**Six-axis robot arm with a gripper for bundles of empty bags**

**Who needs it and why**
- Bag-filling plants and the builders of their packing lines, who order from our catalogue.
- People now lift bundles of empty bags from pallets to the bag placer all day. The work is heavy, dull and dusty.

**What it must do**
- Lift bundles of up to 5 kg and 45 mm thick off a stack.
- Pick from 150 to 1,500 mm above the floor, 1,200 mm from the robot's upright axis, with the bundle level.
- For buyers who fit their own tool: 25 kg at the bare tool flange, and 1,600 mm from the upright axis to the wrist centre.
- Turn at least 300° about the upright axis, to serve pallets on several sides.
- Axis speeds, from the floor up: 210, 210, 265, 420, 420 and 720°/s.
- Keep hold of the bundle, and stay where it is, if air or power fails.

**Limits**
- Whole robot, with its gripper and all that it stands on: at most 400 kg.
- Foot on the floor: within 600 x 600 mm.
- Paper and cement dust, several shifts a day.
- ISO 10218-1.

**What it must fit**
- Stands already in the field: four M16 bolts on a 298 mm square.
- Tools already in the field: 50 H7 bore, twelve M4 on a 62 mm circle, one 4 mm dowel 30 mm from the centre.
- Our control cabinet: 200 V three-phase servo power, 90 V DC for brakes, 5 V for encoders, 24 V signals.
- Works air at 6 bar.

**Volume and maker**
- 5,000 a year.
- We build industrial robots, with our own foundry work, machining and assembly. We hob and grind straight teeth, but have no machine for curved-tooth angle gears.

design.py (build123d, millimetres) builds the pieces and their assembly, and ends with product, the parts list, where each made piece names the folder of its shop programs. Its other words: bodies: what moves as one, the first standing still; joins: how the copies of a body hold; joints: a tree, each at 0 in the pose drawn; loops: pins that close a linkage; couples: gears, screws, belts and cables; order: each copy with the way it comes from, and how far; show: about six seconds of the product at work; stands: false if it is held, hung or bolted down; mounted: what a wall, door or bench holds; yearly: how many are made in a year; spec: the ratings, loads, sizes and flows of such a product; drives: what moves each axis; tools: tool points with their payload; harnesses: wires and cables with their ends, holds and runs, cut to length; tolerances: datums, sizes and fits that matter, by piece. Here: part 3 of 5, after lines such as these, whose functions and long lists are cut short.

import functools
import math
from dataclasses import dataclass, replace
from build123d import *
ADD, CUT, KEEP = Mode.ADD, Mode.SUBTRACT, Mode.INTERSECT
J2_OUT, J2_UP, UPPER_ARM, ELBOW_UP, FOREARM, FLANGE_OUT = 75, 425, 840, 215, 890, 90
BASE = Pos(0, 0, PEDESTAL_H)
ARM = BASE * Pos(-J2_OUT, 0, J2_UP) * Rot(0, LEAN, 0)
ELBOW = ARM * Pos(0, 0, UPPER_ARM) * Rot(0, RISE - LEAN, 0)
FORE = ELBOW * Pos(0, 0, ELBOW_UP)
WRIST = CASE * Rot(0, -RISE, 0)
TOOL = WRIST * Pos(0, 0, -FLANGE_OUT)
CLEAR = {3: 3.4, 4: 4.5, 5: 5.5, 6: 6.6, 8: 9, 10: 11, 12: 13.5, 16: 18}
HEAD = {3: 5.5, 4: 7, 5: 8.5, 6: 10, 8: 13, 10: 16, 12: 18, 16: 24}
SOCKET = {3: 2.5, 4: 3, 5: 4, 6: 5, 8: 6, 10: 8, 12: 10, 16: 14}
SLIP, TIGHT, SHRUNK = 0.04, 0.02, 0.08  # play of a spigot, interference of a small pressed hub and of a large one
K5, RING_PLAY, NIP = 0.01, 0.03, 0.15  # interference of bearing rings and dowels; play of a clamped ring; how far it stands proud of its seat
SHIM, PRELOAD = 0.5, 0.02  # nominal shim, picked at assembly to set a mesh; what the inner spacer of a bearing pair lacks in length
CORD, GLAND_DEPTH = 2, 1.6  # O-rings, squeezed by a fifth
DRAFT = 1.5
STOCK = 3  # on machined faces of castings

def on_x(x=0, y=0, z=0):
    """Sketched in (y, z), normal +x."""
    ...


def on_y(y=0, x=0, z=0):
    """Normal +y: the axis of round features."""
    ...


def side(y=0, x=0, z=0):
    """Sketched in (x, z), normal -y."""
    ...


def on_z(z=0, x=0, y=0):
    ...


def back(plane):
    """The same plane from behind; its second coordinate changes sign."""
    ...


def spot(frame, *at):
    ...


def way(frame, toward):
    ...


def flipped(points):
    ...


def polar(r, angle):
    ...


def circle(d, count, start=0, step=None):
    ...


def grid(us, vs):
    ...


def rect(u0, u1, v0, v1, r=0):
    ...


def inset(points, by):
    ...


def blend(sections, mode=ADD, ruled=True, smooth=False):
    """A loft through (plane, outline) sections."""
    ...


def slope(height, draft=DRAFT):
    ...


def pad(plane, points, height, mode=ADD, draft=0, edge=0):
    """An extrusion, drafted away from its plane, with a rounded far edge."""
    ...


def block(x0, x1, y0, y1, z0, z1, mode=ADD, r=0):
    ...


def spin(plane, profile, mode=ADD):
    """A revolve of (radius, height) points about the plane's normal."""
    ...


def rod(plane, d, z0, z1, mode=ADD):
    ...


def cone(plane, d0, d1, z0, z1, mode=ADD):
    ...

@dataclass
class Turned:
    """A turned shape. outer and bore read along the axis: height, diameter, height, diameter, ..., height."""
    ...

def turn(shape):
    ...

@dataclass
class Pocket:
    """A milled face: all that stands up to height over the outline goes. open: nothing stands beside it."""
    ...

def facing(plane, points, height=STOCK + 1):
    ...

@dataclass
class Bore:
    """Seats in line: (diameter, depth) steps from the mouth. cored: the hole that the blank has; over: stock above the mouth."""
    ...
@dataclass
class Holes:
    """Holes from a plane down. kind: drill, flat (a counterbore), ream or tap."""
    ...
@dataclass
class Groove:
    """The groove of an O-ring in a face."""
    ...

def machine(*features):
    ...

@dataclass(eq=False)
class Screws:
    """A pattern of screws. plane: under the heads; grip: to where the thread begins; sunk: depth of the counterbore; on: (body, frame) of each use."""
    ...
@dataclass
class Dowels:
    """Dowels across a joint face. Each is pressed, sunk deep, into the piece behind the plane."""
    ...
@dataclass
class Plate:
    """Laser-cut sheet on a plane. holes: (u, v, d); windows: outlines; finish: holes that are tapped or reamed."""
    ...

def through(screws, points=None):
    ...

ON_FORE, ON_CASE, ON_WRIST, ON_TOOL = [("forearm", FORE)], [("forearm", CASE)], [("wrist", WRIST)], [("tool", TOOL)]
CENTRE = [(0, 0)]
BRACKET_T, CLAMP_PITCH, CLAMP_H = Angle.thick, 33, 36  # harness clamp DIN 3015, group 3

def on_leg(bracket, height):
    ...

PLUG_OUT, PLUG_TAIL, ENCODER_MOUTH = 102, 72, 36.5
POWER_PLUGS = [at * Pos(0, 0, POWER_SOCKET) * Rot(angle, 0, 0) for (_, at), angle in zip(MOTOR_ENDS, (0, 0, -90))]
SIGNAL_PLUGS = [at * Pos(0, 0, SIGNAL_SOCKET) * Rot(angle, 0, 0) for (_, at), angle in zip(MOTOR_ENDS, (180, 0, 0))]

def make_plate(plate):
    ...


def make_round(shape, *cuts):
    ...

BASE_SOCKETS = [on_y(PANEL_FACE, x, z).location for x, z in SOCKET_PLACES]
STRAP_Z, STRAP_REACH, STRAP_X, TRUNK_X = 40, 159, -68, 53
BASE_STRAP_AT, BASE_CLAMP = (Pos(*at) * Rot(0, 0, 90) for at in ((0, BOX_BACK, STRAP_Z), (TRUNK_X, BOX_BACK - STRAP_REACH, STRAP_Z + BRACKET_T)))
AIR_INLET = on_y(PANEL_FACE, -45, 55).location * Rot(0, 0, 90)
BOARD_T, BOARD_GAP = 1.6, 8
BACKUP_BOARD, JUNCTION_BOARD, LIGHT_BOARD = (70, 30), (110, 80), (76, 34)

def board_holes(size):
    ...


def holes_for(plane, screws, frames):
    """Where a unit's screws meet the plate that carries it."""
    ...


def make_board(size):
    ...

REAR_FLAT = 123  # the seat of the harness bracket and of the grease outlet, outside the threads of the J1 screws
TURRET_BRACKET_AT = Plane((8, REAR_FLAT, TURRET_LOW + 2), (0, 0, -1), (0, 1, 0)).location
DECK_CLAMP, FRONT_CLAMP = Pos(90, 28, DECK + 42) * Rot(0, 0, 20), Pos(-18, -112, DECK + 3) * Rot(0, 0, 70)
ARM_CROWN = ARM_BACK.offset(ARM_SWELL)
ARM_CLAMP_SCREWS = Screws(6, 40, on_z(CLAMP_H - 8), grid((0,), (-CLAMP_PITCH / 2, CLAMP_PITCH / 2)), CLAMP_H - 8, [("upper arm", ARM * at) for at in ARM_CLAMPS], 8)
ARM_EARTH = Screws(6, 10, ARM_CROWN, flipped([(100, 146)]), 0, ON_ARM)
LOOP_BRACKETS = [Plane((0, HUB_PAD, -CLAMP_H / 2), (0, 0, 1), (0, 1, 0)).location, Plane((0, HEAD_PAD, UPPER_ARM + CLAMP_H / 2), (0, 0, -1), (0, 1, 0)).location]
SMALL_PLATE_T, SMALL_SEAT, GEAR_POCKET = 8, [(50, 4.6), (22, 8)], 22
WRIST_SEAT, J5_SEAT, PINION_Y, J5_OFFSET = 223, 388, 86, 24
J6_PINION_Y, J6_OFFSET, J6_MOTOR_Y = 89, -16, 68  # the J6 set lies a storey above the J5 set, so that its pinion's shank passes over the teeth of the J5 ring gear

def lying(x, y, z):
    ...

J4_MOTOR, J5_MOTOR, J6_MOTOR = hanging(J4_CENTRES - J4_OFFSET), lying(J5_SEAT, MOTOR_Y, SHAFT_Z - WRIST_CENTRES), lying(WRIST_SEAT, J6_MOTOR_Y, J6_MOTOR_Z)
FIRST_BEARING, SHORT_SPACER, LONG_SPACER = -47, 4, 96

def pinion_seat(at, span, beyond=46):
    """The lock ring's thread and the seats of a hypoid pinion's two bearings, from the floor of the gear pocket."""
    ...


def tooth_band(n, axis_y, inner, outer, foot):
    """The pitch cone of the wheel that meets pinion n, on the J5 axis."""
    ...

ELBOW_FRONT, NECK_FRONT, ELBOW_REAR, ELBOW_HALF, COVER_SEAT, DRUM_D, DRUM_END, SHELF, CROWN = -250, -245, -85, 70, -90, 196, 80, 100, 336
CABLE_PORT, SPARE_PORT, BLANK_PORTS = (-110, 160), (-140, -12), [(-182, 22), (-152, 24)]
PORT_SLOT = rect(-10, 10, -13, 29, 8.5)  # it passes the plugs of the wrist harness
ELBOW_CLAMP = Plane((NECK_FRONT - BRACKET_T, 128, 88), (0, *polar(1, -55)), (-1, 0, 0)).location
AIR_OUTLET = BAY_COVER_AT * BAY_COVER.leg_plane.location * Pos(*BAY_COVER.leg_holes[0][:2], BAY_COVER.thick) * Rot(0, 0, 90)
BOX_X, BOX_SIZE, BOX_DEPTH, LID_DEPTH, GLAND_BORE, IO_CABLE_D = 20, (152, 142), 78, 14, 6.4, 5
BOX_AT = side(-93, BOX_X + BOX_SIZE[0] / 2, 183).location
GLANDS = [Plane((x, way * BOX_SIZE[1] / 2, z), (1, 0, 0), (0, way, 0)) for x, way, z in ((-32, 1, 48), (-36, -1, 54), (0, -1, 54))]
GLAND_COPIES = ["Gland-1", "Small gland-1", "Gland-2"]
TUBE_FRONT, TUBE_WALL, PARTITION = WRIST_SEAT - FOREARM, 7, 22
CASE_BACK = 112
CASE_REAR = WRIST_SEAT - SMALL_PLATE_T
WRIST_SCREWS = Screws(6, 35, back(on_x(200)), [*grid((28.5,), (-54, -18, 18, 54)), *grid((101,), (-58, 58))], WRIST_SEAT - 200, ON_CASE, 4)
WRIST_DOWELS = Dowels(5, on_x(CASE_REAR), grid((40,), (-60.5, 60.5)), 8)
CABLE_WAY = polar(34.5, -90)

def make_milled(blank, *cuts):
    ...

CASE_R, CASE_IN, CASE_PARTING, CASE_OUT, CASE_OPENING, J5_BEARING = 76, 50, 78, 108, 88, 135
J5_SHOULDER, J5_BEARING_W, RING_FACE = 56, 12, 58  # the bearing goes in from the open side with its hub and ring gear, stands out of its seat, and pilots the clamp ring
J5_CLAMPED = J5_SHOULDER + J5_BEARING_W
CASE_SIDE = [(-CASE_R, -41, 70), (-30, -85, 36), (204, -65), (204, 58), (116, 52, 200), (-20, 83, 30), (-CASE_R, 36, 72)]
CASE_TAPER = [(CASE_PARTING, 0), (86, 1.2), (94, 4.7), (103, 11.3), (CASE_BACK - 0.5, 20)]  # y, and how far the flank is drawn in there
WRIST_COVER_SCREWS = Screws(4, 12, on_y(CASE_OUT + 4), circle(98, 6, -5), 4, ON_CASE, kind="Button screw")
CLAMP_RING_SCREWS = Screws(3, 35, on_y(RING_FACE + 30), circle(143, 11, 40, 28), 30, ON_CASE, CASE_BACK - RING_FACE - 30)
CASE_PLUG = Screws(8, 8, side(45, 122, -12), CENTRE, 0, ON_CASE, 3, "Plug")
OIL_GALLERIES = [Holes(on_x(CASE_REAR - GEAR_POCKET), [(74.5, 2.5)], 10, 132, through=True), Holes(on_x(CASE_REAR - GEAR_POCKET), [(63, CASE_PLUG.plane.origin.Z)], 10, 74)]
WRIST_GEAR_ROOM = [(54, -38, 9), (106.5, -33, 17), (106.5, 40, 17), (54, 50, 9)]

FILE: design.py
CASE_CUTS = [
    Bore(on_y(CASE_OUT + 1), [(122, 1)], 80, over=4), Bore(on_y(CASE_OUT), [(CASE_OPENING, 16)], 80, through=True), WRIST_COVER_SCREWS.tapped(), replace(CLAMP_RING_SCREWS.clear()[0], d=8),
    Bore(side(CASE_IN - 1), [(206, 1), (168, RING_FACE + NIP - CASE_IN + 1)], 116, over=STOCK), CASE_PLUG.clear()[0], CASE_PLUG.tapped(pilot=18),
    Bore(side(RING_FACE + NIP), [(J5_BEARING + RING_PLAY, J5_CLAMPED - RING_FACE - NIP), (126, 24)], 116),
    facing(on_x(CASE_REAR), rect(18, CASE_BACK + 3, -70, 70)), Pocket(on_x(CASE_REAR - GEAR_POCKET), WRIST_GEAR_ROOM, GEAR_POCKET),
    *[pinion_seat(lying(WRIST_SEAT, *at), LONG_SPACER, 66) for at in ((PINION_Y, J5_OFFSET), (J6_PINION_Y, J6_OFFSET))], WRIST_DOWELS.seats(),
    Holes(on_x(CASE_REAR), flipped(WRIST_SCREWS.points), CLEAR[6], 18, through=True),
    Pocket(side(36), rect(182, 200, -80, 80, 8.5), 16), [Pocket(on_y(94), rect(152, 200, *span, 4.5), 20) for span in ((-80, -48), (48, 80))]]
CASE_DOME = [(0, 28), (58.5, 28), (60, CASE_PARTING), (59.7, 87, 8), (40.5, 96, 2), (39.5, 130), (0, 130)]  # as cored
WRIST_COVER = Turned((CASE_OUT - 4, CASE_OPENING - 0.2, CASE_OUT, 108, CASE_OUT + 4), plane=on_y(), edge=1)
WRIST_FILLER = Screws(8, 8, on_y(CASE_OUT + 4, 0, 32), CENTRE, 0, ON_CASE, kind="Plug")
WRIST_COVER_CUTS = [WRIST_COVER_SCREWS.clear(), WRIST_FILLER.tapped(8)]
CLAMP_RING = Turned((CASE_IN - 1, 2 * CASE_R - 2, RING_FACE), (CASE_IN - 1, 130, J5_SHOULDER, J5_BEARING + RING_PLAY, RING_FACE), on_y())  # it carries the seal
CLAMP_RING_THREADS = replace(CLAMP_RING_SCREWS.tapped(pilot=6.5), depth=5.8)
TILT_FACE, DISC_IN = 48, 28
TILT_SCREWS = Screws(5, 25, side(DISC_IN + 6), circle(98, 11, -10, 20), TILT_FACE - DISC_IN - 6, ON_WRIST, 7)
# The cross shaft runs in two angular-contact bearings 7203 B, back to back on a shoulder of the J5 ring gear
CROSS_D, CROSS_SEAT, CROSS_W, CROSS_FRONT, CROSS_GAP, CROSS_HEXAGON, CROSS_NUT, J5_SPIGOT = 17, 40, 12, 45, 2, 14.4, 85, 88
CROSS_MIDDLE, CROSS_REAR = CROSS_FRONT + CROSS_W, CROSS_FRONT + 2 * CROSS_W + CROSS_GAP
J5_GEAR_SCREWS = Screws(5, 16, on_y(CROSS_REAR - 5.5), circle(54, 8, 22.5), CROSS_W + CROSS_GAP - 5.5 + NIP, ON_WRIST, 5.5)
J5_HUB = Turned((CROSS_FRONT, 66 - SLIP, TILT_FACE, 116, J5_SHOULDER, 110 + K5, J5_CLAMPED - 0.5),
                (CROSS_FRONT, CROSS_SEAT - K5, CROSS_MIDDLE - NIP, J5_SPIGOT, J5_CLAMPED - 0.5), on_y())  # the ring gear stands clear of its floor, and so clamps the bearing
J5_GROOVE = Groove(side(TILT_FACE), 72)  # its O-ring seals the tilting housing, which has no screws beside the J6 drum
J5_HUB_CUTS = [TILT_SCREWS.tapped(), J5_GEAR_SCREWS.tapped(CROSS_W - NIP), J5_GROOVE]
J5_SHIM = (J5_SPIGOT + 0.2, 120, SHIM)
J5_BAND, J6_BAND, J5_RIM, J6_RIM = (44, 60), (24, 36), 73, 80  # radii of the teeth, and the faces that they stand on
J5_RING_GEAR = Turned((CROSS_MIDDLE, J5_SPIGOT - TIGHT, J5_CLAMPED + SHIM, 2 * J5_BAND[1], J5_RIM), (CROSS_MIDDLE, 33, CROSS_MIDDLE + CROSS_GAP, CROSS_SEAT - K5, CROSS_REAR, 78, J5_RIM), on_y())
J6_HYPOID_WHEEL = Turned((CROSS_REAR + SHIM, 25, CROSS_REAR + 3, 2 * J6_BAND[1], J6_RIM, 26, CROSS_NUT), (CROSS_REAR + SHIM, 12, CROSS_NUT), on_y(), 0.3)


@functools.cache
def case_skin():
    with BuildPart() as p:
        pad(side(CASE_PARTING), CASE_SIDE, CASE_PARTING - CASE_IN + 2, draft=DRAFT, edge=8)
        blend([(side(y), [(x if r else x + by, z, r) for x, z, r in inset(CASE_SIDE, by)]) for y, by in CASE_TAPER], ruled=False)
        pad(side(CASE_IN), rect(106, 184, -55, 48, 8), 7, draft=20)
        pad(side(44), rect(136, 176, -46, 18, 3), 2, draft=20)  # rating plate pad
        for height in (CASE_PARTING - PARTITION, CASE_PARTING - CASE_BACK):
            pad(side(CASE_PARTING), rect(197, CASE_REAR + STOCK, -66.5, 66.5), height, draft=1.1)
    return p.part


def case_dome():
    with BuildPart() as p:
        spin(on_y(), CASE_DOME)
    return p.part


def make_wrist_case():
    with BuildPart() as p:
        add(case_skin(), clean=False)
        add(case_dome(), mode=CUT, clean=False)
        machine(*CASE_CUTS, OIL_GALLERIES, CLAMP_RING_SCREWS.clear()[1])
    return p.part


def make_wrist_cover():
    return make_round(WRIST_COVER, *WRIST_COVER_CUTS)


def make_clamp_ring():
    return make_round(CLAMP_RING, CLAMP_RING_THREADS)


def make_j5_hub():
    return make_round(J5_HUB, *J5_HUB_CUTS)


def make_j5_shim():
    return make_shim(*J5_SHIM)


def make_j5_ring_gear():
    with BuildPart() as p:
        turn(J5_RING_GEAR)
        tooth_band(1, PINION_Y, *J5_BAND, J5_RIM - 1)
        machine(J5_GEAR_SCREWS.clear())
    return p.part


def make_j6_hypoid_wheel():
    with BuildPart() as p:
        turn(J6_HYPOID_WHEEL)
        tooth_band(2, J6_PINION_Y, *J6_BAND, J6_RIM - 1)
        pad(on_y(CROSS_REAR), hexagon(CROSS_HEXAGON), CROSS_NUT - CROSS_REAR, CUT)
    return p.part


def make_bevel_pinion():
    with BuildPart() as p:
        spin(on_y(), [(0, 35), (24.6, 35), (30.3, 43), (29, CROSS_FRONT - SHIM), (0, CROSS_FRONT - SHIM)])
        turn(Turned((40, CROSS_D + K5, CROSS_REAR + 0.3, 12, CROSS_NUT + 8), plane=on_y(), edge=0.15))
        pad(on_y(CROSS_REAR), hexagon(CROSS_HEXAGON + TIGHT), CROSS_NUT - CROSS_REAR - 1)
    return p.part


# ---------------------------------------------------------------- tilting housing and J6
J6_DRUM, J6_TOP, J6_SPLIT, J6_LOW, WRIST_BORE = 118, -19, -62, -81, 50
J6_BEARING, J6_BEARING_W, J6_SHOULDER = 90, 13, J6_SPLIT - 3  # the bearing stands out of its seat, and pilots the cap
J6_CAP_SCREWS = Screws(5, 20, back(on_z(J6_LOW + 8)), flipped(circle(104, 6, 145, 50)), J6_SPLIT - J6_LOW - 8, ON_WRIST, 8)
J6_FACETS = [(*polar(J6_DRUM / 2 + 2, angle), 14) for angle in (70, 110, *range(145, 400, 50))]  # a corner at each screw
J6_PLUG_TURN = 37  # from the open side toward the nose
J6_PLUG = Screws(6, 6, Plane(Rot(0, 0, -J6_PLUG_TURN) * side(-60, 0, -40).location), CENTRE, 0, ON_WRIST, 4, "Plug")
TILT_CUTS = [
    facing(on_y(TILT_FACE), rect(-64, 64, -64, 68)), Bore(on_y(TILT_FACE), [(66, 14)]), Holes(on_y(TILT_FACE), flipped(TILT_SCREWS.points), CLEAR[5], TILT_SCREWS.grip, through=True),
    TILT_SCREWS.clear()[0], facing(back(on_z(J6_SPLIT + NIP)), rect(-62, 62, -62, 62)), Bore(back(on_z(J6_SPLIT)), [(J6_BEARING, J6_SHOULDER + J6_BEARING_W - J6_SPLIT), (87, 38), (63, 44)]), J6_CAP_SCREWS.tapped()]
J6_PLUG_CUTS = [J6_PLUG.clear()[0], J6_PLUG.tapped(17)]
GUIDE_SCREWS = Screws(4, 6, on_z(J6_TOP), [polar(50, angle) for angle in (245, 260, 275, 315)], 0, ON_WRIST, kind="Button screw")  # they blank the threads for a user's cable guide
J6_CAP = (back(on_z(J6_SPLIT)), flipped([(-34, TILT_FACE, 6), *J6_FACETS[2:], (34, TILT_FACE, 6)]), J6_SPLIT - J6_LOW)
J6_CAP_CUTS = [J6_CAP_SCREWS.clear(), Bore(back(on_z(J6_LOW)), [(85, 8), (80, J6_SHOULDER - J6_LOW + 1)]), Bore(on_z(J6_SPLIT), [(J6_BEARING + RING_PLAY, J6_SPLIT - J6_SHOULDER)])]
FLANGE_THREAD, FLANGE_NUT = (58, 1, -25, -31), -30.5  # diameter, pitch, from, to; the seat of the nut
TOOL_FLANGE = Turned((-FLANGE_OUT, 70, J6_SHOULDER, 60 + K5, -33, FLANGE_THREAD[0], -25, 55, J6_TOP + 1), (-FLANGE_OUT, WRIST_BORE, J6_TOP + 1))
ADAPTER_SCREWS = Screws(4, 12, back(on_z(-5)), circle(62, 12, 15), 5, ON_TOOL)  # hollow flange: 50 H7 pilot, M4 on a 62 circle, one dowel
FLANGE_DOWEL = Dowels(4, back(on_z()), [(30, 0)], 6)
BEVEL_KEY = Pocket(on_x(27.5, 0, -41.5), rect(-2, 2, -7, 7, 2), 4)
FLANGE_CUTS = [ADAPTER_SCREWS.moved(Pos(0, 0, -FLANGE_OUT)).tapped(), replace(FLANGE_DOWEL, plane=back(on_z(-FLANGE_OUT))).seats(), BEVEL_KEY]


@functools.cache
def tilt_skin():
    low, face = J6_SPLIT - STOCK, TILT_FACE + STOCK
    with BuildPart() as p:
        pad(side(60), [(-61, J6_TOP), (-44, -56, 20), (44, -56, 20), (61, J6_TOP), (59, 60, 58), (-59, 60, 58)], 40)
        pad(on_x(-70), [(DISC_IN, J6_TOP), (DISC_IN + 2, 62), (0, 62), (0, low), (DISC_IN + 1, low)], 140, CUT)
        pad(on_z(J6_TOP), inset(J6_FACETS, -1), low - J6_TOP, draft=DRAFT)
        pad(on_z(J6_TOP), [(-56, -10), (56, -10), (62, DISC_IN + 4, 2), (-62, DISC_IN + 4, 2)], -27, draft=3)  # side ribs
        pad(Plane(Rot(0, 0, -J6_PLUG_TURN)).offset(J6_TOP), rect(-10, 10, -64, -50, 4), -30, draft=3)  # boss of the plug
        pad(on_x(-70), [(face + 1, J6_TOP), (face - 1, 62), (70, 62), (70, low - 1), (face, low - 1)], 140, CUT)
        for x in (-39, 39):  # gussets
            blend([(on_z(z, x), rect(-half, half, y, DISC_IN + 3)) for z, half, y in ((J6_TOP, 4.5, 2), (J6_TOP + 6, 4, 19), (8, 3, 25))])
    return p.part


def make_tilting_housing():
    with BuildPart() as p:
        add(tilt_skin())
        machine(*TILT_CUTS, *J6_PLUG_CUTS, GUIDE_SCREWS.tapped())
    return p.part


def make_j6_cap():
    with BuildPart() as p:
        pad(*J6_CAP, draft=DRAFT)
        machine(*J6_CAP_CUTS)
    return p.part


def make_tool_flange():
    return make_round(TOOL_FLANGE, *FLANGE_CUTS)


def make_bevel_wheel():
    foot = J6_SHOULDER + J6_BEARING_W
    with BuildPart() as p:
        spin(Plane.XY, [(30 - SHRUNK / 2, foot), (35, foot), (35, -40), (42.8, -36), (42.8, -31), (35, -25.4), (35, FLANGE_NUT), (30 - SHRUNK / 2, FLANGE_NUT)])
        block(0, 31.8, -2, 2, foot, -25, CUT)
    return p.part


# ---------------------------------------------------------------- gripper
FRAME_IN, FRAME_T, LINK_T, FINGER_W, NECK_D, NECK_END, PIVOT_D = 35, 6, 10, 44, 54, -58, 10
# The finger slides along its blade, under the edge of a bundle; the roller then presses the bundle onto the blade's rubber pad.
BLADE_TIP, BLADE_SLOPE = (188, -383), 28
BLADE = Pos(BLADE_TIP[0], 0, BLADE_TIP[1]) * Rot(0, -BLADE_SLOPE, 0)  # the finger's frame: x runs back along the underside of the blade
FINGER, ON_FINGER = TOOL * BLADE, [("finger", TOOL * BLADE)]
TIP_AT, LEVER_EYE, CARRIAGE_AT = (-3, 10.5), (160, 173), (147, 135)
ROLLER_PIVOT, ROLLER_AT, CRANK, CRANK_ANGLE, STAY = (99, -286), (21, -346), 128, 67, (200, -124)  # the finger's clevis passes under the open crank
FINGER_EYE, ROLLER_EYE = spot(BLADE, LEVER_EYE[0], 0, LEVER_EYE[1])[::2], [at + by for at, by in zip(ROLLER_PIVOT, polar(CRANK, CRANK_ANGLE))]
CYLINDER_SPAN, FOOT_D, FOOT_W, CLEVIS_D = 149, 8, 16, 10  # ISO 6432, bore 25, drawn in and without its stroke; clevis ISO 8140
STROKES, CYLINDER_SLOPES, LINK_Y = (125, 80), (13, -2), (0, -19)  # finger, presser; both stand open, with their rods out
EYES = [TOOL * Pos(x, y, z) * Rot(0, -angle, 0) for (x, z), y, angle in zip((FINGER_EYE, ROLLER_EYE), LINK_Y, CYLINDER_SLOPES)]
CYLINDERS = [eye * Pos(-CYLINDER_SPAN - 2 * stroke, 0, 0) for eye, stroke in zip(EYES, STROKES)]
CYLINDER_FEET = [spot(TOOL.inverse() * at)[::2] for at in CYLINDERS]
CLEVIS_PIN = Turned((-2, 14, 0, CLEVIS_D - SLIP, 20.2, 8, 21.25, CLEVIS_D - SLIP, 24), edge=0.1)
CLEVIS_PINS = [EYES[0] * Rot(180, 0, 0), EYES[1]]  # their flat heads face each other, so that the links pass
PIVOTS = [*CYLINDER_FEET, ROLLER_PIVOT, STAY]
SHROUD_HALF, SHROUD_SHEET, SHROUD_WALL, SHROUD_SEAM = 75, 3, 1.75, 0.2  # two formed halves with a seam in the middle
SHROUD_POSTS = [(53, -222), (-126, -188), (250, -180)]  # the far half stands on all three
ADAPTER = Turned((NECK_END, NECK_D - SLIP, -5, 72, 0, WRIST_BORE - SLIP, 4), (NECK_END, 38, 4))
KNOB_AT = side(-FRAME_IN, 0, -46)
NECK_TURN = 45  # from the knob to the screw
NECK_SCREW = Screws(6, 12, Plane(Rot(0, 0, -NECK_TURN) * side(-31, 0, -49).location), CENTRE, 4, ON_TOOL, 4)
NECK_HOLE, NECK_THREAD = NECK_SCREW.clear(6), NECK_SCREW.tapped(10)
NECK_DOWELS = Dowels(5, on_z(NECK_END), circle(46, 2, -NECK_TURN), 14)  # they carry the torque of J6
ADAPTER_CUTS = [Holes(on_z(), ADAPTER_SCREWS.points, CLEAR[4], 5, through=True), replace(FLANGE_DOWEL.blind(5), through=True), NECK_DOWELS.blind(11),
                Holes(KNOB_AT.offset(-8), CENTRE, 8, 10, "tap", True)]
HEAD_POINTS = grid((-30, 30), (-90, -102))
HEAD_SCREWS = [Screws(6, 16, plane, points, FRAME_T, ON_TOOL) for plane, points in ((side(-FRAME_IN - FRAME_T), HEAD_POINTS), (on_y(FRAME_IN + FRAME_T), flipped(HEAD_POINTS)))]
PIVOT_SCREWS = [Screws(5, 16, plane, points, FRAME_T, ON_TOOL) for plane, points in ((side(-FRAME_IN - FRAME_T), PIVOTS), (on_y(FRAME_IN + FRAME_T), flipped(PIVOTS)))]
SHROUD_SCREWS = [Screws(6, 40, face.offset(1), posts, SHROUD_HALF + 1 - FRAME_IN - FRAME_T, ON_TOOL, kind="Button screw")
                 for face, posts in ((side(-SHROUD_HALF), SHROUD_POSTS[:1]), (on_y(SHROUD_HALF), flipped(SHROUD_POSTS)))]
HEAD_BLOCK = (on_z(-110), rect(-40, 40, -FRAME_IN, FRAME_IN, 4), 42)
HEAD_BOSSES = [(69, -68, -28), (64, -28, -13)]
HEAD_CUTS = [Bore(on_z(-13), [(NECK_D, -13 - NECK_END)]), Holes(back(on_z(-110)), CENTRE, 38, 53, "flat"), [s.tapped() for s in HEAD_SCREWS],
             Pocket(KNOB_AT.offset(-2), rect(-18, 18, -16, 24, 6.5), 2), Holes(KNOB_AT, CENTRE, 8.5, 10, through=True), NECK_DOWELS.seats()]
LIGHT_AT = side(FRAME_IN - BOARD_GAP, -36, -276).location
LIGHT_SCREWS = Screws(3, 16, on_z(BOARD_T), board_holes(LIGHT_BOARD), BOARD_T + BOARD_GAP, [("tool", TOOL * LIGHT_AT)])
RAIL_AT, RAIL_LENGTH, RAIL_SIZE, GUIDE_H = side(FRAME_IN, 81, CARRIAGE_AT[1]), 200, 15, 24  # profile rail guide ISO 12090, size 15, with a flanged carriage
RAIL_SCREWS = Screws(4, 16, RAIL_AT.offset(9.7), grid((-90, -30, 30, 90), (0,)), 9.7, [("tool", FINGER)], 5.3)
CARRIAGE_SCREWS = Screws(5, 25, side(-LINK_T / 2, *CARRIAGE_AT), grid((-15, 15), (-19, 19)), FRAME_IN - GUIDE_H + LINK_T / 2, ON_FINGER)
CARRIAGE_THREADS = CARRIAGE_SCREWS.tapped(9)
CARRIAGE_SPACER = Plate(side(FRAME_IN - GUIDE_H, *CARRIAGE_AT), rect(-22, 22, -25, 25, 5), FRAME_IN - GUIDE_H - LINK_T / 2, finish=CARRIAGE_SCREWS.clear(start=LINK_T))
FRAME_PLATE = Plate(side(), [(-42, -76, 10), (42, -76, 20), (126, -82, 20), (200, -113, 20), (289, -160, 8), (289, -194, 6), (102, -300, 14), (-82, -297, 8), (-150, -252, 12), (-171, -155, 12)], FRAME_T,
                    through(HEAD_SCREWS[0]) + through(PIVOT_SCREWS[0]),
                    [[(50, -98, 10), (124, -98, 10), (240, -170, 8), (108, -246, 10), (50, -196, 10)], [(-52, -114, 10), (28, -122, 10), (28, -251, 10), (-118, -241, 10), (-126, -208, 6), (-112, -188, 8), (-132, -166, 8)]],
                    [Holes(side(-FRAME_T), SHROUD_POSTS, 6, FRAME_T, "tap", True), Holes(side(-FRAME_T), holes_for(side(), LIGHT_SCREWS, [LIGHT_AT]), 3, FRAME_T, "tap", True),
                     Holes(side(-FRAME_T), holes_for(side(), RAIL_SCREWS, [BLADE]), 4, FRAME_T, "tap", True)])
PIVOT_SHAFT, FOOT_SHAFT = (Turned((-FRAME_IN, d - 0.06, FRAME_IN)) for d in (PIVOT_D, FOOT_D))
BUSH_D, BUSH_W = 16, 25
PIVOT_THREADS = [Holes(plane, CENTRE, 5, 12, "tap") for plane in (on_z(FRAME_IN), back(on_z(-FRAME_IN)))]


def bush(d, start):
    """It fills a shaft from start to the frame plate."""
    return Turned((start + 0.2, 16, FRAME_IN), (start + 0.2, d + 0.2, FRAME_IN))


ARM_NEAR, ARM_FAR = LINK_Y[1] - LINK_T / 2, LINK_Y[1] + LINK_T / 2  # the faces of the roller arm
LONG_BUSH, SHORT_BUSH = bush(PIVOT_D, ARM_NEAR + BUSH_W), bush(PIVOT_D, -ARM_NEAR)
FOOT_BUSH, LONG_FOOT_BUSH, SHORT_FOOT_BUSH = (bush(FOOT_D, FOOT_W / 2 + y) for y in (*LINK_Y, -LINK_Y[1]))
SHROUD_SPACER = Turned((FRAME_IN + FRAME_T, 16, SHROUD_HALF - SHROUD_WALL), (FRAME_IN + FRAME_T, CLEAR[6], SHROUD_HALF - SHROUD_WALL))
CHEEK_T, SHANK, PAD_SLOPE = (FINGER_W - LINK_T) / 2, 70.5, 5
PAD_SEAT = Plane(Pos(0, 0, 20) * Rot(0, PAD_SLOPE, 0))  # the blade thickens toward its tip, and so hooks the bundle


def blade_top(x, r=0):
    return x, PAD_SEAT.origin.Z - x * slope(1, PAD_SLOPE), r


FINGER_HEEL = [(93, 0, 4), (119, 16, 4)]
FINGER_SIDE = [blade_top(-9, 4), (-14, 16, 4), (-13, 4, 4), (-5, 0, 6), *FINGER_HEEL, (146, 97, 4), (124, 97, 6), (SHANK, 66, 3), blade_top(SHANK, 6.5)]
FINGER_WINDOW = rect(SHANK - 12, 84, 22, 58, 4.5)
FINGER_SCREWS = Screws(5, 35, side(-FINGER_W / 2 + 5.5), [(91, 55), (130, 85)], FINGER_W - CHEEK_T - 5.5, ON_FINGER, 5.5)
NEAR_CHEEK, FAR_CHEEK = (side(-LINK_T / 2), FINGER_SIDE, CHEEK_T), (side(FINGER_W / 2), FINGER_SIDE, CHEEK_T)
FINGER_PAD = Plate(PAD_SEAT, [(-6, -21, 2), (62, -21, 2), (62, 21, 2), (-6, 21, 2), (-6, 5.5, 2), (10, 5.5, 2), (10, -5.5, 2), (-6, -5.5, 2)], 2)


def reamed(y, depth, *holes):
    return [Holes(side(y), [at], d, depth, "ream", True) for at, d in holes]


NEAR_CHEEK_CUTS = [FINGER_SCREWS.clear(CHEEK_T - 5.5), reamed(-FINGER_W / 2, CHEEK_T, (TIP_AT, 6)), Pocket(on_y(-15), flipped(FINGER_WINDOW), 10)]
FAR_CHEEK_CUTS = [FINGER_SCREWS.tapped(CHEEK_T), reamed(LINK_T / 2, CHEEK_T, (TIP_AT, 6)), Pocket(side(15), FINGER_WINDOW, 10)]
FINGER_LEVER = Plate(side(LINK_T / 2), [(10, 0, 2), *FINGER_HEEL, (146, 97, 10), (171, 108, 6), (171, 184, 10), (149, 184, 10), (149, 161, 2), (123, 161, 6), (123, 96, 6),
                                        (SHANK, 66, 3), (SHANK, 58), *FINGER_WINDOW[2:0:-1], (SHANK, 22), blade_top(SHANK, 6.5), blade_top(10, 2)], LINK_T,
                     finish=[FINGER_SCREWS.clear(start=CHEEK_T - 5.5), CARRIAGE_SCREWS.clear(LINK_T), reamed(-LINK_T / 2, LINK_T, (LEVER_EYE, CLEVIS_D + 0.05))])
ROLLER_ARM = Plate(side(ARM_FAR), [(143, -153, 10), (164, -163, 10), (112, -295, 14), (88, -321, 30), (16, -364, 12), (2, -341, 12), (72, -286, 20)], LINK_T,
                   finish=[reamed(ARM_NEAR, LINK_T, (ROLLER_AT, 8), (ROLLER_PIVOT, BUSH_D), (ROLLER_EYE, CLEVIS_D + 0.05))])
# A one-way clutch in the roller lets the bundle in, and locks against its way out.
ROLLER_D, TYRE_T, ROLLER_HALF, CLUTCH_BORE, CLUTCH_D, CLUTCH_W = 74, 3, 11, 12, 18, 26
ROLLER_AXIS = TOOL * on_y(0, *ROLLER_AT).location
ROLLER = Turned((-CLUTCH_W / 2, 28, -ROLLER_HALF, ROLLER_D - 2 * TYRE_T - 0.1, ROLLER_HALF, 28, CLUTCH_W / 2), (-CLUTCH_W / 2, CLUTCH_D - 2 * TIGHT, CLUTCH_W / 2))
ROLLER_WINDOWS = [Pocket(Plane(Rot(0, 0, angle)).offset(-ROLLER_HALF), [(15, -7.5, 3.2), (25.5, -15, 3.2), (32, 0, 20), (25.5, 15, 3.2), (15, 7.5, 3.2)], 2 * ROLLER_HALF, through=True) for angle in range(66, 426, 72)]
ROLLER_SCREW = Screws(8, 50, on_y(1.6 - ARM_FAR, *ROLLER_AT), CENTRE, 1.6 - ARM_FAR - ARM_NEAR, [("presser", TOOL)])
TIP_ROLLER = Turned((-4.7, 22, 4.7), (-4.7, 6.2, 4.7), edge=1)
SHROUD_SIDE = [(-158, -58, 75), (124, -60, 30), (298, -148, 5), (298, -243, 5), (195, -272, 200), (52, -334, 170), (-140, -304, 130), (-208, -176, 150)]
SHROUD_CROWN = [(-124, -69, 55), (122, -70, 30), (297, -157, 5), (297, -231, 5), (192, -258, 200), (52, -317, 160), (-98, -292, 110), (-156, -172, 130)]
SHROUD_ROWS = [(-12, 0, 0), (30, 0, 0.2), (48, 0.25, 0.3), (62, 0.52, 0.5), (71, 0.78, 0.75), (SHROUD_HALF, 1, 1)]  # y, share of the way to the crown's outline, share of the wall along y
UPPER_CREASE, LOWER_CREASE = ((-143, -121), (295, -161), 25), ((296, -205), (-92, -251), 13)  # two points, and the facet's angle
# Two strips lie behind the seam, either side of the neck: bonded into the far half, they guide the rim of the near one, which is screwed to them from above and behind
STRIP_W, STRIP_T, SEAM_EDGE = 24, 1.5, 7


def on_rim(k, share):
    """A point of the shroud's outline, so far from corner k to the next."""
    return tuple(a + (b - a) * share for a, b in zip(SHROUD_SIDE[k][:2], SHROUD_SIDE[k + 1]))


def rim_inset(y):
    """How far the draft draws the shroud in, y from the seam."""
    return slope(y + 12, 3) - 2


def strip_faces(n):
    """The outer and inner line of the nose's strip or the tail's."""
    rim = [on_rim(5, 0.42), *SHROUD_SIDE[6:], SHROUD_SIDE[0], on_rim(0, 0.41), on_rim(0, 0.71), *SHROUD_SIDE[1:3], on_rim(2, 0.8), *SHROUD_SIDE[3:6]]
    return [inset(rim, rim_inset(STRIP_W / 2) + SHROUD_WALL + by)[(slice(5), slice(5, 9))[n]] for by in (0, STRIP_T)]


def seam_screw(k, share):
    (x, z), (u, v) = on_rim(k, share), on_rim(k, 1)
    along = Vector(u - x, 0, v - z).normalized()
    face = Plane((x, -SEAM_EDGE, z), along, (-along.Z, 0, along.X)).offset(-rim_inset(SEAM_EDGE - HEAD[3] / 2))
    return Screws(3, 6, face.offset(1), CENTRE, 1 + SHROUD_WALL + rim_inset(STRIP_W / 2) - rim_inset(SEAM_EDGE - HEAD[3] / 2), ON_TOOL, kind="Button screw")


SEAM_SCREWS = [[seam_screw(*at) for at in row] for row in (((0, 0.2), (0, 0.37)), ((0, 0.78), (1, 0.5), (2, 0.68)))]
CLINCH_D = 4.2  # the hole for a self-clinching nut M3
CLINCH_HOLES = [[Holes(s.plane.offset(-s.grip), CENTRE, CLINCH_D, STRIP_T, through=True) for s in row] for row in SEAM_SCREWS]
CLINCH_NUT = Turned((-2 * STRIP_T, 6.3, -STRIP_T, CLINCH_D + 2 * TIGHT, -0.1), (-2 * STRIP_T, 3, -0.1), edge=0.1)


def make_seam_strip(n):
    outer, inner = strip_faces(n)
    with BuildPart() as p:
        pad(side(STRIP_W / 2), outer + inner[::-1], STRIP_W)
        machine(CLINCH_HOLES[n])
    return p.part


def make_nose_strip():
    return make_seam_strip(0)


def make_tail_strip():
    return make_seam_strip(1)


def make_tool_adapter():
    return make_round(ADAPTER, *ADAPTER_CUTS, NECK_THREAD)


def make_tool_head():
    with BuildPart() as p:
        pad(*HEAD_BLOCK)
        for boss in HEAD_BOSSES:
            rod(Plane.XY, *boss)
        machine(*HEAD_CUTS, NECK_HOLE)
    return p.part


def make_frame_plate():
    return make_plate(FRAME_PLATE)


def make_pivot_shaft():
    return make_round(PIVOT_SHAFT, PIVOT_THREADS)


def make_foot_shaft():
    return make_round(FOOT_SHAFT, PIVOT_THREADS)


def make_foot_bush():
    return make_round(FOOT_BUSH)


def make_long_foot_bush():
    return make_round(LONG_FOOT_BUSH)


def make_short_foot_bush():
    return make_round(SHORT_FOOT_BUSH)


def make_long_bush():
    return make_round(LONG_BUSH)


def make_short_bush():
    return make_round(SHORT_BUSH)


def make_shroud_spacer():
    return make_round(SHROUD_SPACER)


def make_near_finger_cheek():
    return make_milled(NEAR_CHEEK, *NEAR_CHEEK_CUTS)


def make_far_finger_cheek():
    return make_milled(FAR_CHEEK, *FAR_CHEEK_CUTS)


def make_finger_lever():
    return make_plate(FINGER_LEVER)


def make_roller_arm():
    return make_plate(ROLLER_ARM)


def make_tip_roller():
    return make_round(TIP_ROLLER)


def make_finger_pad():
    return make_plate(FINGER_PAD)


def make_carriage_spacer():
    return make_plate(CARRIAGE_SPACER)


def make_roller():
    return make_round(ROLLER, ROLLER_WINDOWS)


def make_roller_tyre():
    return make_round(Turned((-ROLLER_HALF, ROLLER_D, ROLLER_HALF), (-ROLLER_HALF, ROLLER_D - 2 * TYRE_T, ROLLER_HALF), edge=0))


def make_guide_rail():
    with BuildPart() as p:
        pad(RAIL_AT, rect(-RAIL_LENGTH / 2, RAIL_LENGTH / 2, -RAIL_SIZE / 2, RAIL_SIZE / 2), RAIL_SIZE)
        for z in (-RAIL_SIZE / 2, RAIL_SIZE / 2):
            rod(on_x(RAIL_AT.origin.X, FRAME_IN - 10, CARRIAGE_AT[1] + z), 5, -RAIL_LENGTH / 2, RAIL_LENGTH / 2, CUT)
        machine(RAIL_SCREWS.clear())
    return p.part


def make_guide_carriage():
    top, along = side(FRAME_IN - GUIDE_H, *CARRIAGE_AT), on_x(CARRIAGE_AT[0], FRAME_IN, CARRIAGE_AT[1])
    with BuildPart() as p:
        pad(top, rect(-20, 20, -23.5, 23.5), -9)
        pad(top.offset(-0.5), rect(-30.5, 30.5, -17, 17), -19)
        pad(along.offset(-31), rect(-RAIL_SIZE - 0.1, 0, -RAIL_SIZE / 2 - 0.1, RAIL_SIZE / 2 + 0.1), 62, CUT)
        for z in (-RAIL_SIZE / 2, RAIL_SIZE / 2):
            rod(Plane(along.location * Pos(-10, z)), 4.9, -30.5, 30.5)
        machine(CARRIAGE_THREADS)
    return p.part


def air_ports(stroke):
    """Where each elbow stands on a cylinder, and the way that its hose leaves."""
    return (21, 1), (67 + stroke, -1)


def make_cylinder_barrel(stroke):
    """With a switch, and a throttle in each elbow."""
    with BuildPart() as p:
        turn(Turned((12, 30, 31, 27, 57 + stroke, 30, 76 + stroke, 22, 98 + stroke), plane=on_x(), edge=1))
        pad(side(FOOT_W / 2), [(-10, -10, 9), (13, -10), (13, 10), (-10, 10, 9)], FOOT_W)
        for x, out in air_ports(stroke):
            rod(on_z(0, x), 10, 12, 25)
            rod(on_x(x, 0, 20), 8, *sorted((0, 10 * out)))
        block(33, 58, 12, 20, -3, 3)
        rod(side(), FOOT_D, -9, 9, CUT)
        rod(on_x(), 25, 38, 50 + stroke, CUT)
        rod(on_x(), 10.1, 50 + stroke, 98 + stroke, CUT)
    return p.part


def make_cylinder_rod(stroke):
    """About the pin of its clevis."""
    piston = 38 - CYLINDER_SPAN - stroke
    with BuildPart() as p:
        turn(Turned((piston, 24.9, piston + 12, 10, -28), plane=on_x()))
        pad(on_x(-45), hexagon(17), 5)
        pad(side(10), [(-40, -10, 2), (12, -10, 8), (12, 10, 8), (-40, 10, 2)], 20)
        block(-20, 13, -LINK_T / 2 - 0.2, LINK_T / 2 + 0.2, -11, 11, CUT)
        rod(side(), CLEVIS_D, -10, 10, CUT)
    return p.part


def shroud_body(way, wall=0):
    """One half of the shroud, or the room in it, run on past the seam."""
    with BuildPart() as p:
        blend([(side(way * (y - wall * lean)), inset([tuple(a + (b - a) * share for a, b in zip(*pair)) for pair in zip(SHROUD_SIDE, SHROUD_CROWN)], wall + rim_inset(y)))
               for y, share, lean in SHROUD_ROWS])
        for (x0, z0), (x1, z1), angle in (UPPER_CREASE, LOWER_CREASE):
            along = Vector(x1 - x0, 0, z1 - z0).normalized()
            normal = Vector(0, way * math.cos(math.radians(angle)), 0) + Vector(-along.Z, 0, along.X) * math.sin(math.radians(angle))
            pad(Plane((x0, way * SHROUD_HALF, z0), along, normal).offset(-wall), rect(-200, 600, -300, 300), 100, CUT)
        for y, z, up in ((72, -180, 0), (72, -150, 0.42), (72, -205, -0.22)):  # the tail's edges
            pad(Plane((293, way * y, z), z_dir=(1, way, up)).offset(-wall), rect(-150, 150, -150, 150), 30, CUT)
    return p.part


def shroud_cuts(way):
    """The openings for the neck and its knob, the finger and the roller, and the screws."""
    slot, notch = rect(-20, 288, -350, -232, 7), Pocket(on_z(-84), rect(-8, 28, -47, -10, 17), 29)
    return [[Bore(on_z(-55), [(73, 10)], over=1, through=True), *[notch] * (way < 0)], Pocket(side(27), slot, 27) if way > 0 else Pocket(on_y(-27), flipped(slot), 27),
            [*SHROUD_SCREWS[way > 0].clear(1 + SHROUD_WALL, 1), *(s.clear(start=0.5)[0] for row in SEAM_SCREWS for s in row if way < 0)]]


def make_shroud_half(way):
    with BuildPart() as p:
        add(shroud_body(way))
        block(-220, 310, *sorted((way * SHROUD_SEAM / 2, way * 100)), -350, 0, KEEP)
        add(shroud_body(way, SHROUD_WALL), mode=CUT)
        machine(*shroud_cuts(way))
    return p.part


def make_near_shroud():
    return make_shroud_half(-1)


def make_far_shroud():
    return make_shroud_half(1)


def make_junction_board():
    return make_board(JUNCTION_BOARD)


def make_light_board():
    return make_board(LIGHT_BOARD)


# ---------------------------------------------------------------- standard parts
def hexagon(flats):
    return circle(flats / math.cos(math.radians(30)), 6)

@functools.cache
def make_screw(kind, d, length):
    with BuildPart() as p:
        spin(Plane.XY, [(0, -length), (0.4 * d, -length), (d / 2, 0.1 * d - length), (d / 2, 0), (0, 0)])
        top, key = {"Screw": (d, SOCKET[d]), "Button screw": (0.55 * d, 0.62 * d), "Plug": (0, d / 2)}[kind]
        if kind == "Screw":
            spin(Plane.XY, [(0, 0), (HEAD[d] / 2, 0), (HEAD[d] / 2, 0.9 * d), (HEAD[d] / 2 - 0.1 * d, d), (0, d)])
        if kind == "Button screw":
            spin(Plane.XY, [(0, 0), (0.875 * d, 0), (0.875 * d, 0.2 * d), (0.42 * d, top), (0, top)])
        pad(on_z(top), hexagon(key), -0.45 * d, CUT)
    return p.part


def make_nut(d, flats, height):
    with BuildPart() as p:
        pad(on_z(), hexagon(flats), height)
        rod(Plane.XY, d, 0, height, CUT)
    return p.part


def make_lock_nut():
    """ISO 7040, M8."""
    with BuildPart() as p:
        pad(on_z(), hexagon(13), 6.8)
        cone(Plane.XY, 12.2, 10.4, 6.8, 9.2)
        rod(Plane.XY, 8, 0, 9.2, CUT)
    return p.part


def make_e_clip():
    """DIN 6799, for a groove of 8."""
    with BuildPart() as p:
        rod(Plane.XY, 16, 0, 1)
        rod(Plane.XY, 8, 0, 1, CUT)
        block(0, 9, -3.5, 3.5, 0, 1, CUT)
    return p.part


@functools.cache
def make_ring(bore, d, width):
    """A bearing ring, washer or spacer."""
    return make_round(Turned((0, d, width), (0, bore, width), edge=0.3))


def make_shim(bore, d, thick=SHIM, holes=()):
    with BuildPart() as p:
        rod(Plane.XY, d, 0, thick)
        for u, v, hole in [(0, 0, bore), *holes]:
            rod(on_z(0, u, v), hole, 0, thick, CUT)
    return p.part


def make_lip_seal(bore, d, width):
    a, b = bore / 2, d / 2 + 0.1
    with BuildPart() as p:
        spin(Plane.XY, [(a + 0.8, 0), (b, 0), (b, width), (b - 1.2, width), (b - 1.2, 1.5), (a + 1.8, 1.5), (a + 1.5, width - 1), (a, width - 1), (a, width - 2)])
    return p.part


@functools.cache
def make_o_ring(bore, cord=CORD):
    with BuildPart() as p:
        Torus((bore + cord) / 2, cord / 2)
    return p.part


CLAMPS = [("base", BASE * BASE_CLAMP), ("turret", BASE * DECK_CLAMP), ("turret", BASE * on_leg(TURRET_BRACKET_AT, 79) * Rot(180, 0, 0) * Pos(0, 0, BRACKET_T)),
          *[("upper arm", ARM * on_leg(at, 96)) for at in LOOP_BRACKETS], ("elbow", ELBOW * ELBOW_CLAMP), ("turret", BASE * FRONT_CLAMP), *ARM_CLAMP_SCREWS.on]
CLAMP_COPIES = ["Trunk clamp-1", "Trunk clamp-2", *(f"Arm clamp-{n}" for n in (1, 2, 3, 4)), "Branch clamp-1", *(f"Arm clamp-{n}" for n in (5, 6, 7))]
TRUNK_D, ARM_BUNDLE_D, BRANCH_D, WRIST_BUNDLE_D = 24, 19.5, 13, 12
CLAMP_SCREWS = replace(ARM_CLAMP_SCREWS, length=35, on=CLAMPS[:7])


@functools.cache
def make_harness_clamp(bore):
    with BuildPart() as p:
        pad(on_z(), rect(-15, 15, -25, 25, 4), CLAMP_H, edge=1.5)
        rod(on_x(0, 0, CLAMP_H / 2), bore, -15, 15, CUT)
        machine(CLAMP_SCREWS.clear())
    return p.part


def make_elbow_bush():
    with BuildPart() as p:
        pad(on_z(), inset(flipped(PORT_SLOT), -0.3), 12)
        rod(Plane.XY, WRIST_BUNDLE_D, 0, 12, CUT)
    return p.part


def make_pipe_clip():
    with BuildPart() as p:
        rod(Plane.XY, 59, -4, 4)
        rod(on_x(0, CABLE_WAY[1]), WRIST_BUNDLE_D + 3, -4, 4)
        rod(on_x(0, CABLE_WAY[1]), WRIST_BUNDLE_D, -4, 4, CUT)
        rod(Plane.XY, 54.8, -4, 4, CUT)
    return p.part


COUPLING, COUPLING_LENGTH = Pos(0, 0, 18) * Rot(0, 60, 0), 85


@functools.cache
def make_bulkhead():
    """An angled M12 bulkhead union with a quick coupling."""
    with BuildPart() as p:
        turn(Turned((-14, 12, 5, 14, 18)))
        pad(on_z(), hexagon(17), 5)
        with Locations(COUPLING):
            Sphere(9)
        turn(Turned((0, 13, 22, 22, 30, 20, 44, 22, 52, 11, 62, 15, 80, 12, COUPLING_LENGTH), plane=Plane(COUPLING)))
        pad(Plane(COUPLING).offset(14), hexagon(19), 8)
        rod(Plane.XY, 5, -14, 20, CUT)
        rod(Plane(COUPLING), 6, 0, COUPLING_LENGTH, CUT)
    return p.part


@functools.cache
def make_gland(bore):
    with BuildPart() as p:
        turn(Turned((-8, 16, 3.5, 15.2, 5.5, 21.2, 20, 17, 25), edge=1))
        pad(on_z(), hexagon(19), 3.5)
        rod(Plane.XY, 10, -8, 8, CUT)
        rod(Plane.XY, bore, 8, 25, CUT)
    return p.part


# ---------------------------------------------------------------- wiring
# The controller stands in its own cabinet; its stop button drops the amplifier's contactor and all brakes.
#   200 V 3-phase   six-axis servo amplifier   J1, J2 14.5 A, peaks of 37 A        power socket, U V W PE to each motor
#                                              J3 10 A (22), J4 to J6 3 A (8)
#   90 V DC         brake unit                 0.3 A a brake                       power socket, a pair to pins 5 and 6 of each motor; in J1 to J3 the coil's leads plug in behind them
#   5 V DC          encoder interface          0.2 A an encoder                    signal socket, a screened cable to each: supply, data pair and drain
#   6 V DC          four cells in the base     0.2 A fuse                          backup board, a pair to each encoder
#   24 V DC         robot I/O                  0.7 A                               signal socket, junction board: RO1 to RO4 to the valves,
#                                                                                  0.5 A fuse to the gripper's lights, RI1 and RI2 from its switches
#   air, 6 bar      works supply               6 mm hose through the arm, 8 mm to the valves, 4 mm to the two cylinders; two valves are spare, unwired and plugged
# Each jaw has a valve with two coils, which stays as it is without current: RO1 shuts the finger and RO2 opens it, RO3 and RO4 do so for the presser.
# A check valve in the manifold's inlet keeps the grip if the air fails; its button vents the gripper for service.
X, Y, Z = Vector(1, 0, 0), Vector(0, 1, 0), Vector(0, 0, 1)
ELBOW_BUSH = ELBOW * on_y(COVER_SEAT, *CABLE_PORT).location
TOOL_BUSH, PIPE_CLIP, CONDUIT_HOLDER = TOOL * HEAD_BLOCK[0].location, FORE * on_x(-121).location, WRIST * Pos(0, 0, -56)
COLOURS = ("brown", "blue", "white", "green", "yellow", "grey", "pink", "red")
OUTPUTS, INPUTS = ["RO1", "RO2", "RO3", "RO4"], ["RI1", "RI2"]
STATORS = ["Long motor stator-1", "Long motor stator-2", "Short motor stator-1"]


def end(on, by, frame, at, out, **more):
    return {"on": on, "by": by, "at": spot(frame, *at), "out": way(frame, out), **more}


def header(board, reference):
    return {"board": f"{board} board-1", "ref": reference, "fitted_in_place": True, "keyed": "by its label"}


def fork(frame, at, along, **more):
    return {"at": spot(frame, *at), "along": way(frame, along.normalized()), **more}


def in_gland(n):
    return fork(ELBOW * BOX_AT * GLANDS[n - 1].location, (0, 0, 16), Z, by=GLAND_COPIES[n - 1])


def via(frame, *points):
    return [spot(frame, *at) for at in points]


def sleeved(*run, cover="sleeve", **more):
    return {"via": list(run), "cover": cover, **more}


def cable(kind, start, finish, nets, first_pins=(1, 1), **more):
    return {"kind": kind, "from": start, "to": finish, "cores": [[net, *(str(pin + k) for pin in first_pins), COLOURS[k], 0.2] for k, net in enumerate(nets)], **more}


def hose(d, start, finish, colour="black"):
    return {"kind": f"{colour} PU hose", "d": d, "from": start, "to": finish}


def inline(mate, out):
    """The sealed plug pairs under the elbow cover, where the forearm parts from the arm: one for both motors, and one for each encoder."""
    pairs = (("drives", "Deutsch 12", -200, -99), ("signal5", "M8 8", -175, -99), ("signal6", "M8 8", -162, -99))
    return {name: end("Elbow housing-1", by, ELBOW, (x, y, 152), out, row=way(ELBOW, X), mates=f"{mate}.{name}", keyed="pins on one, sockets on the other") for name, by, x, y in pairs}


def motor_plugs(n, on, frame, places=((8, 10, 120), (-11, 10, 120)), out=Z, **more):
    """The two sealed sockets of a small motor lie flush; those of J4 are at the side, and those of J6 lean toward the hatch"""
    return {f"{name}{n}": end(on, by, frame, at, out, keyed="by its length", **more) for name, by, at in zip(("motor", "encoder"), ("M12 power 6", "M8 8"), places)}


def at_motor(n):
    """The end and first pin of a motor's six leads, and of its encoder's seven."""
    return (f"motor{n}", 1), (f"encoder{n}", 1)


def at_inline(n):
    return ("drives", 6 * n - 29), (f"signal{n}", 1)


def arm_ends(n):
    return at_motor(n) if n < 5 else at_inline(n)


def motor_wires(n, supply, motor):
    def pin(at, k):
        return f"{at[0]}.{at[1] + k}"

    size, amps = ("AWG12", 14.5) if n < 3 else ("1.5 mm2", 10) if n < 4 else ("0.5 mm2", 3)
    leads = [("U", size, "red", amps), ("V", size, "white", amps), ("W", size, "black", amps), ("PE", size, "green-yellow", 0)]
    return [[f"J{n}{net}", pin(supply, k), pin(motor, k), f"{gauge} {colour} PTFE flex", load] for k, (net, gauge, colour, load) in enumerate(leads)]


def brake_cable(n, supply, motor):
    return {"kind": "2x0.34 PTFE robot cable", "d": 2.7, "from": supply[0], "to": motor[0],
            "cores": [[f"J{n}{net}", str(supply[1] + k), str(motor[1] + k), colour, 0.3] for k, (net, colour) in enumerate((("BK", "brown"), ("BKC", "blue")), 4)]}


def battery_cable(start, encoder):
    """Its jacket keeps the 6 V apart from the motor leads in the same sleeve."""
    return {"kind": "2x0.14 PTFE robot cable", "d": 2.2, "from": start[0], "to": encoder[0],
            "cores": [[net, str(start[1] + k), str(encoder[1] + 5 + k), colour, 0.01] for k, (net, colour) in enumerate((("6V", "red"), ("BAT0V", "black")))]}


def encoder_cable(n, start, finish):
    """The screen's drain wire has a pin in every plug, and is earthed in the cabinet."""
    cores = (("P5V", "red 0.5 mm2", 0.2), ("P0V", "black 0.5 mm2", 0.2), ("RD", "white", 0.02), ("RDN", "green", 0.02), ("SCREEN", "grey", 0))
    return {"kind": "5x0.14 screened robot cable", "d": 5, "from": start[0], "to": finish[0],
            "cores": [[f"J{n}{net}", str(start[1] + k), str(finish[1] + k), colour, amps] for k, (net, colour, amps) in enumerate(cores)]}


# Two turns round the through pipe, so that J4 can turn both ways: x and radius at every 60 degrees
J4_COIL = [(x, *polar(r, 60 * k - 90)) for k, (x, r) in enumerate(((-102, 56), (-98, 53), (-96, 50), (-97, 48), (-100, 46), (-104, 45), (-108, 44), (-110, 43), (-112, 42), (-115, 40), (-118, 38), (-120, 36)))]
# At J1 the trunk has no sleeve: its greased strands lie loose, and each twists by itself. They are laid straight at mid-travel, and loop once round the bell before they rise through the pipe
J1_LOOP = [(*polar(r, -45 * k), z) for k, (r, z) in enumerate(((84, 42), (96, 20), (96, 16), (96, 16), (92, 16), (80, 22), (48, 52), (10, 112), (0, 200), (0, 305)))]
LOOP_SLEEVE, LOOP_BARE = "sleeve 34", {3: 32, 4: 32, 5: 18, 6: 18}  # padded, on the open loops at J2 and J3; it ends this far from the middle of their clamps
ARM_HARNESS = {  # finished on the bench; its base end is threaded down the pipe before the crimped contacts click into the inserts
    "name": "Arm", "after": "@boxes",
    "ends": {
        **{name: end(socket, "lead", BASE * at, (0, 0, -10), -Z, keyed="by the size of its housing")
           for name, socket, at in zip(("power", "signal"), ("Power socket-1", "Base socket-1"), BASE_SOCKETS)},  # crimp contacts in the inserts
        "backup": header("Backup", "J2"), "junction": header("Junction", "J1"),
        "earth": end("Screw M6x10-5", "ring M6", ARM * ARM_CROWN.location, (*ARM_EARTH.points[0], 0), -Y, row=way(ARM * ARM_CROWN.location, Z)),
        **{f"air{n}": end(f"Air union-{n}", "fitting", at, (0, 0, -14), -Z) for n, at in ((1, BASE * AIR_INLET), (2, ELBOW * AIR_OUTLET))},
        **{f"motor{n}": end(motor, "M23 6", POWER_PLUGS[n - 1], (PLUG_OUT, 0, -PLUG_TAIL), -Z, drawn=f"Power plug-{n}", keyed="by its length")
           for n, motor in enumerate(STATORS, 1)},  # round plugs of shell size 18
        **{f"encoder{n}": end(f"Encoder-{n}", "M12 8", SIGNAL_PLUGS[n - 1], (50, 34, 0), Y, drawn=f"Encoder plug-{n}", keyed="by its length") for n in (1, 2, 3)},
        **motor_plugs(4, "Wrist motor stator-1", ELBOW * J4_MOTOR, ((30, 0, 32), (30, 0, 52)), X), **inline("Wrist", -Z)},
    "holds": {
        **{f"clamp{n}": fork(at, (0, 0, CLAMP_H / 2), X, by=copy) for n, (copy, (_, at)) in enumerate(zip(CLAMP_COPIES, CLAMPS), 1)},
        "pad3": fork(BASE, (8, 232.5, 239), 5 * Y - 3 * Z), "pad4": fork(ARM, (3.5, 315.5, -3.5), X + 4 * Y - Z),
        **{f"pad{n}": fork(CLAMPS[n - 1][1], (LOOP_BARE[n], 0, CLAMP_H / 2), X) for n in (5, 6)},
        "gland": in_gland(2), "tie": fork(BASE, (62, REAR_FLAT + BRACKET_T / 2, 233.5), 3 * Y - 5 * X, tie="Turret bracket-1"),
        "base": fork(BASE, (TRUNK_X, 125, 64), Y), "deck": fork(BASE, (122, 39.5, 339), 11 * X + 4 * Y), "front": fork(BASE, (35, -50, 312), X + Y), "motors": fork(BASE, (-28, -142, 301), Y),
        "elbow": fork(ELBOW, (-276, 45, 100), 3 * Y + Z), "panel": fork(ELBOW, (-212, -110, 38), X), "cover": fork(ELBOW, (-166, -106, 80), Z), "guard": fork(ELBOW, (-100, -149, -15), Z)},
    "runs": [
        sleeved("power", 120, "base"), sleeved("signal", 140, "base"), ["air1", 160, "base"], sleeved("backup", 160, *via(BASE, (62, 208, 145), (66, 190, 105)), "base"),
        sleeved("base", 40, "clamp1"), ["clamp1", 960, *via(BASE, *J1_LOOP, (40, 10, 345)), "clamp2"], sleeved("clamp2", 34, "deck"),
        sleeved("deck", 230, *via(BASE, (168, 26, 340), (140, -16, 340), (80, -24, 328)), "front", 90, "clamp7", 32, "motors"),
        sleeved("front", 225, *via(BASE, (-45, -62, 318), (-118, -42, 338)), "motor2"),
        sleeved("motors", 140, *via(BASE, (5, -178, 335)), "motor1"),
        sleeved("motors", 335, *via(BASE, (-15, -190, 325), (2, -188, 390), (4, -135, 450), (8, -92, 500)), "encoder1"),
        sleeved("motors", 125, *via(BASE, (-40, -185, 315)), "encoder2"),
        sleeved("deck", 205, *via(BASE, (158, 54, 305), (140, 76, 256), (100, 102, 237)), "tie", 104, "clamp3"),
        *([f"clamp{n}", bare, f"pad{n}"] for n, bare in LOOP_BARE.items()),
        sleeved("pad3", 450, *via(BASE, (4, 294, 208), (-18, 362, 205), (-46, 412, 250), (-60, 410, 325), (-70, 370, 390)), "pad4", cover=LOOP_SLEEVE),
        sleeved("clamp4", 200, *via(ARM, (8, 226, 45)), "clamp8", 310, *via(ARM, (62, 186, 236), (68, 160, 310)), "clamp9",
                335, *via(ARM, (60, 151, 560), (42, 150, 625), (38, 171, 677)), "clamp10", 140, *via(ARM, (18, 202, 808)), "clamp5"),
        sleeved("pad5", 485, *via(ELBOW, (-28, 335, -22), (-100, 338, -58), (-165, 285, -70), (-215, 222, -45), (-250, 175, 10)), "pad6", cover=LOOP_SLEEVE),
        sleeved("clamp6", 92, "elbow", 222, *via(ELBOW, (-282, -20, 70), (-265, -90, 48)), "panel"),
        ["clamp8", 112, *via(ARM, (66, 204, 192), (94, 198, 184)), "earth"],
        sleeved("elbow", 100, *via(ELBOW, (-274, 10, 70)), "motor4"), sleeved("elbow", 140, *via(ELBOW, (-278, 6, 70), (-256, -8, 44)), "encoder4"),
        ["elbow", 205, *via(ELBOW, (-262, -6, 74), (-215, -36, 62), (-190, -41, 32)), "air2"],
        sleeved("panel", 155, *via(ELBOW, (-135, -138, 32)), "guard", 170, *via(ELBOW, (-80, -154, -72)), "encoder3"),
        ["guard", 345, *via(ELBOW, (-70, -145, -66), (-10, -146, -72), (45, -147, -50), (64, -147, 20)), "gland", 91, "junction"],
        sleeved("panel", 65, "cover", 105, *via(ELBOW, (-150, -112, 106), (-120, -108, 98)), "motor3"),
        sleeved("cover", 65, "drives"), sleeved("cover", 45, "signal5"), sleeved("cover", 44, "signal6")],
    "wires": [*(wire for n in range(1, 7) for wire in motor_wires(n, ("power", 6 * n - 5), arm_ends(n)[0])), ["PE", "power.37", "earth.1", "1.5 mm2 green-yellow PTFE flex"]],  # 37: the insert's earth contact
    "cables": [*(encoder_cable(n, ("signal", 5 * n - 4), arm_ends(n)[1]) for n in range(1, 7)), *(battery_cable(("backup", 2 * n - 1), arm_ends(n)[1]) for n in range(1, 7)),
               *(brake_cable(n, ("power", 6 * n - 5), arm_ends(n)[0]) for n in range(1, 7)),
               cable("8x0.25 grey PTFE robot cable", "signal", "junction", ["24V", "0V", *OUTPUTS, *INPUTS], (31, 1), d=IO_CABLE_D), hose(6, "air1", "air2")]}
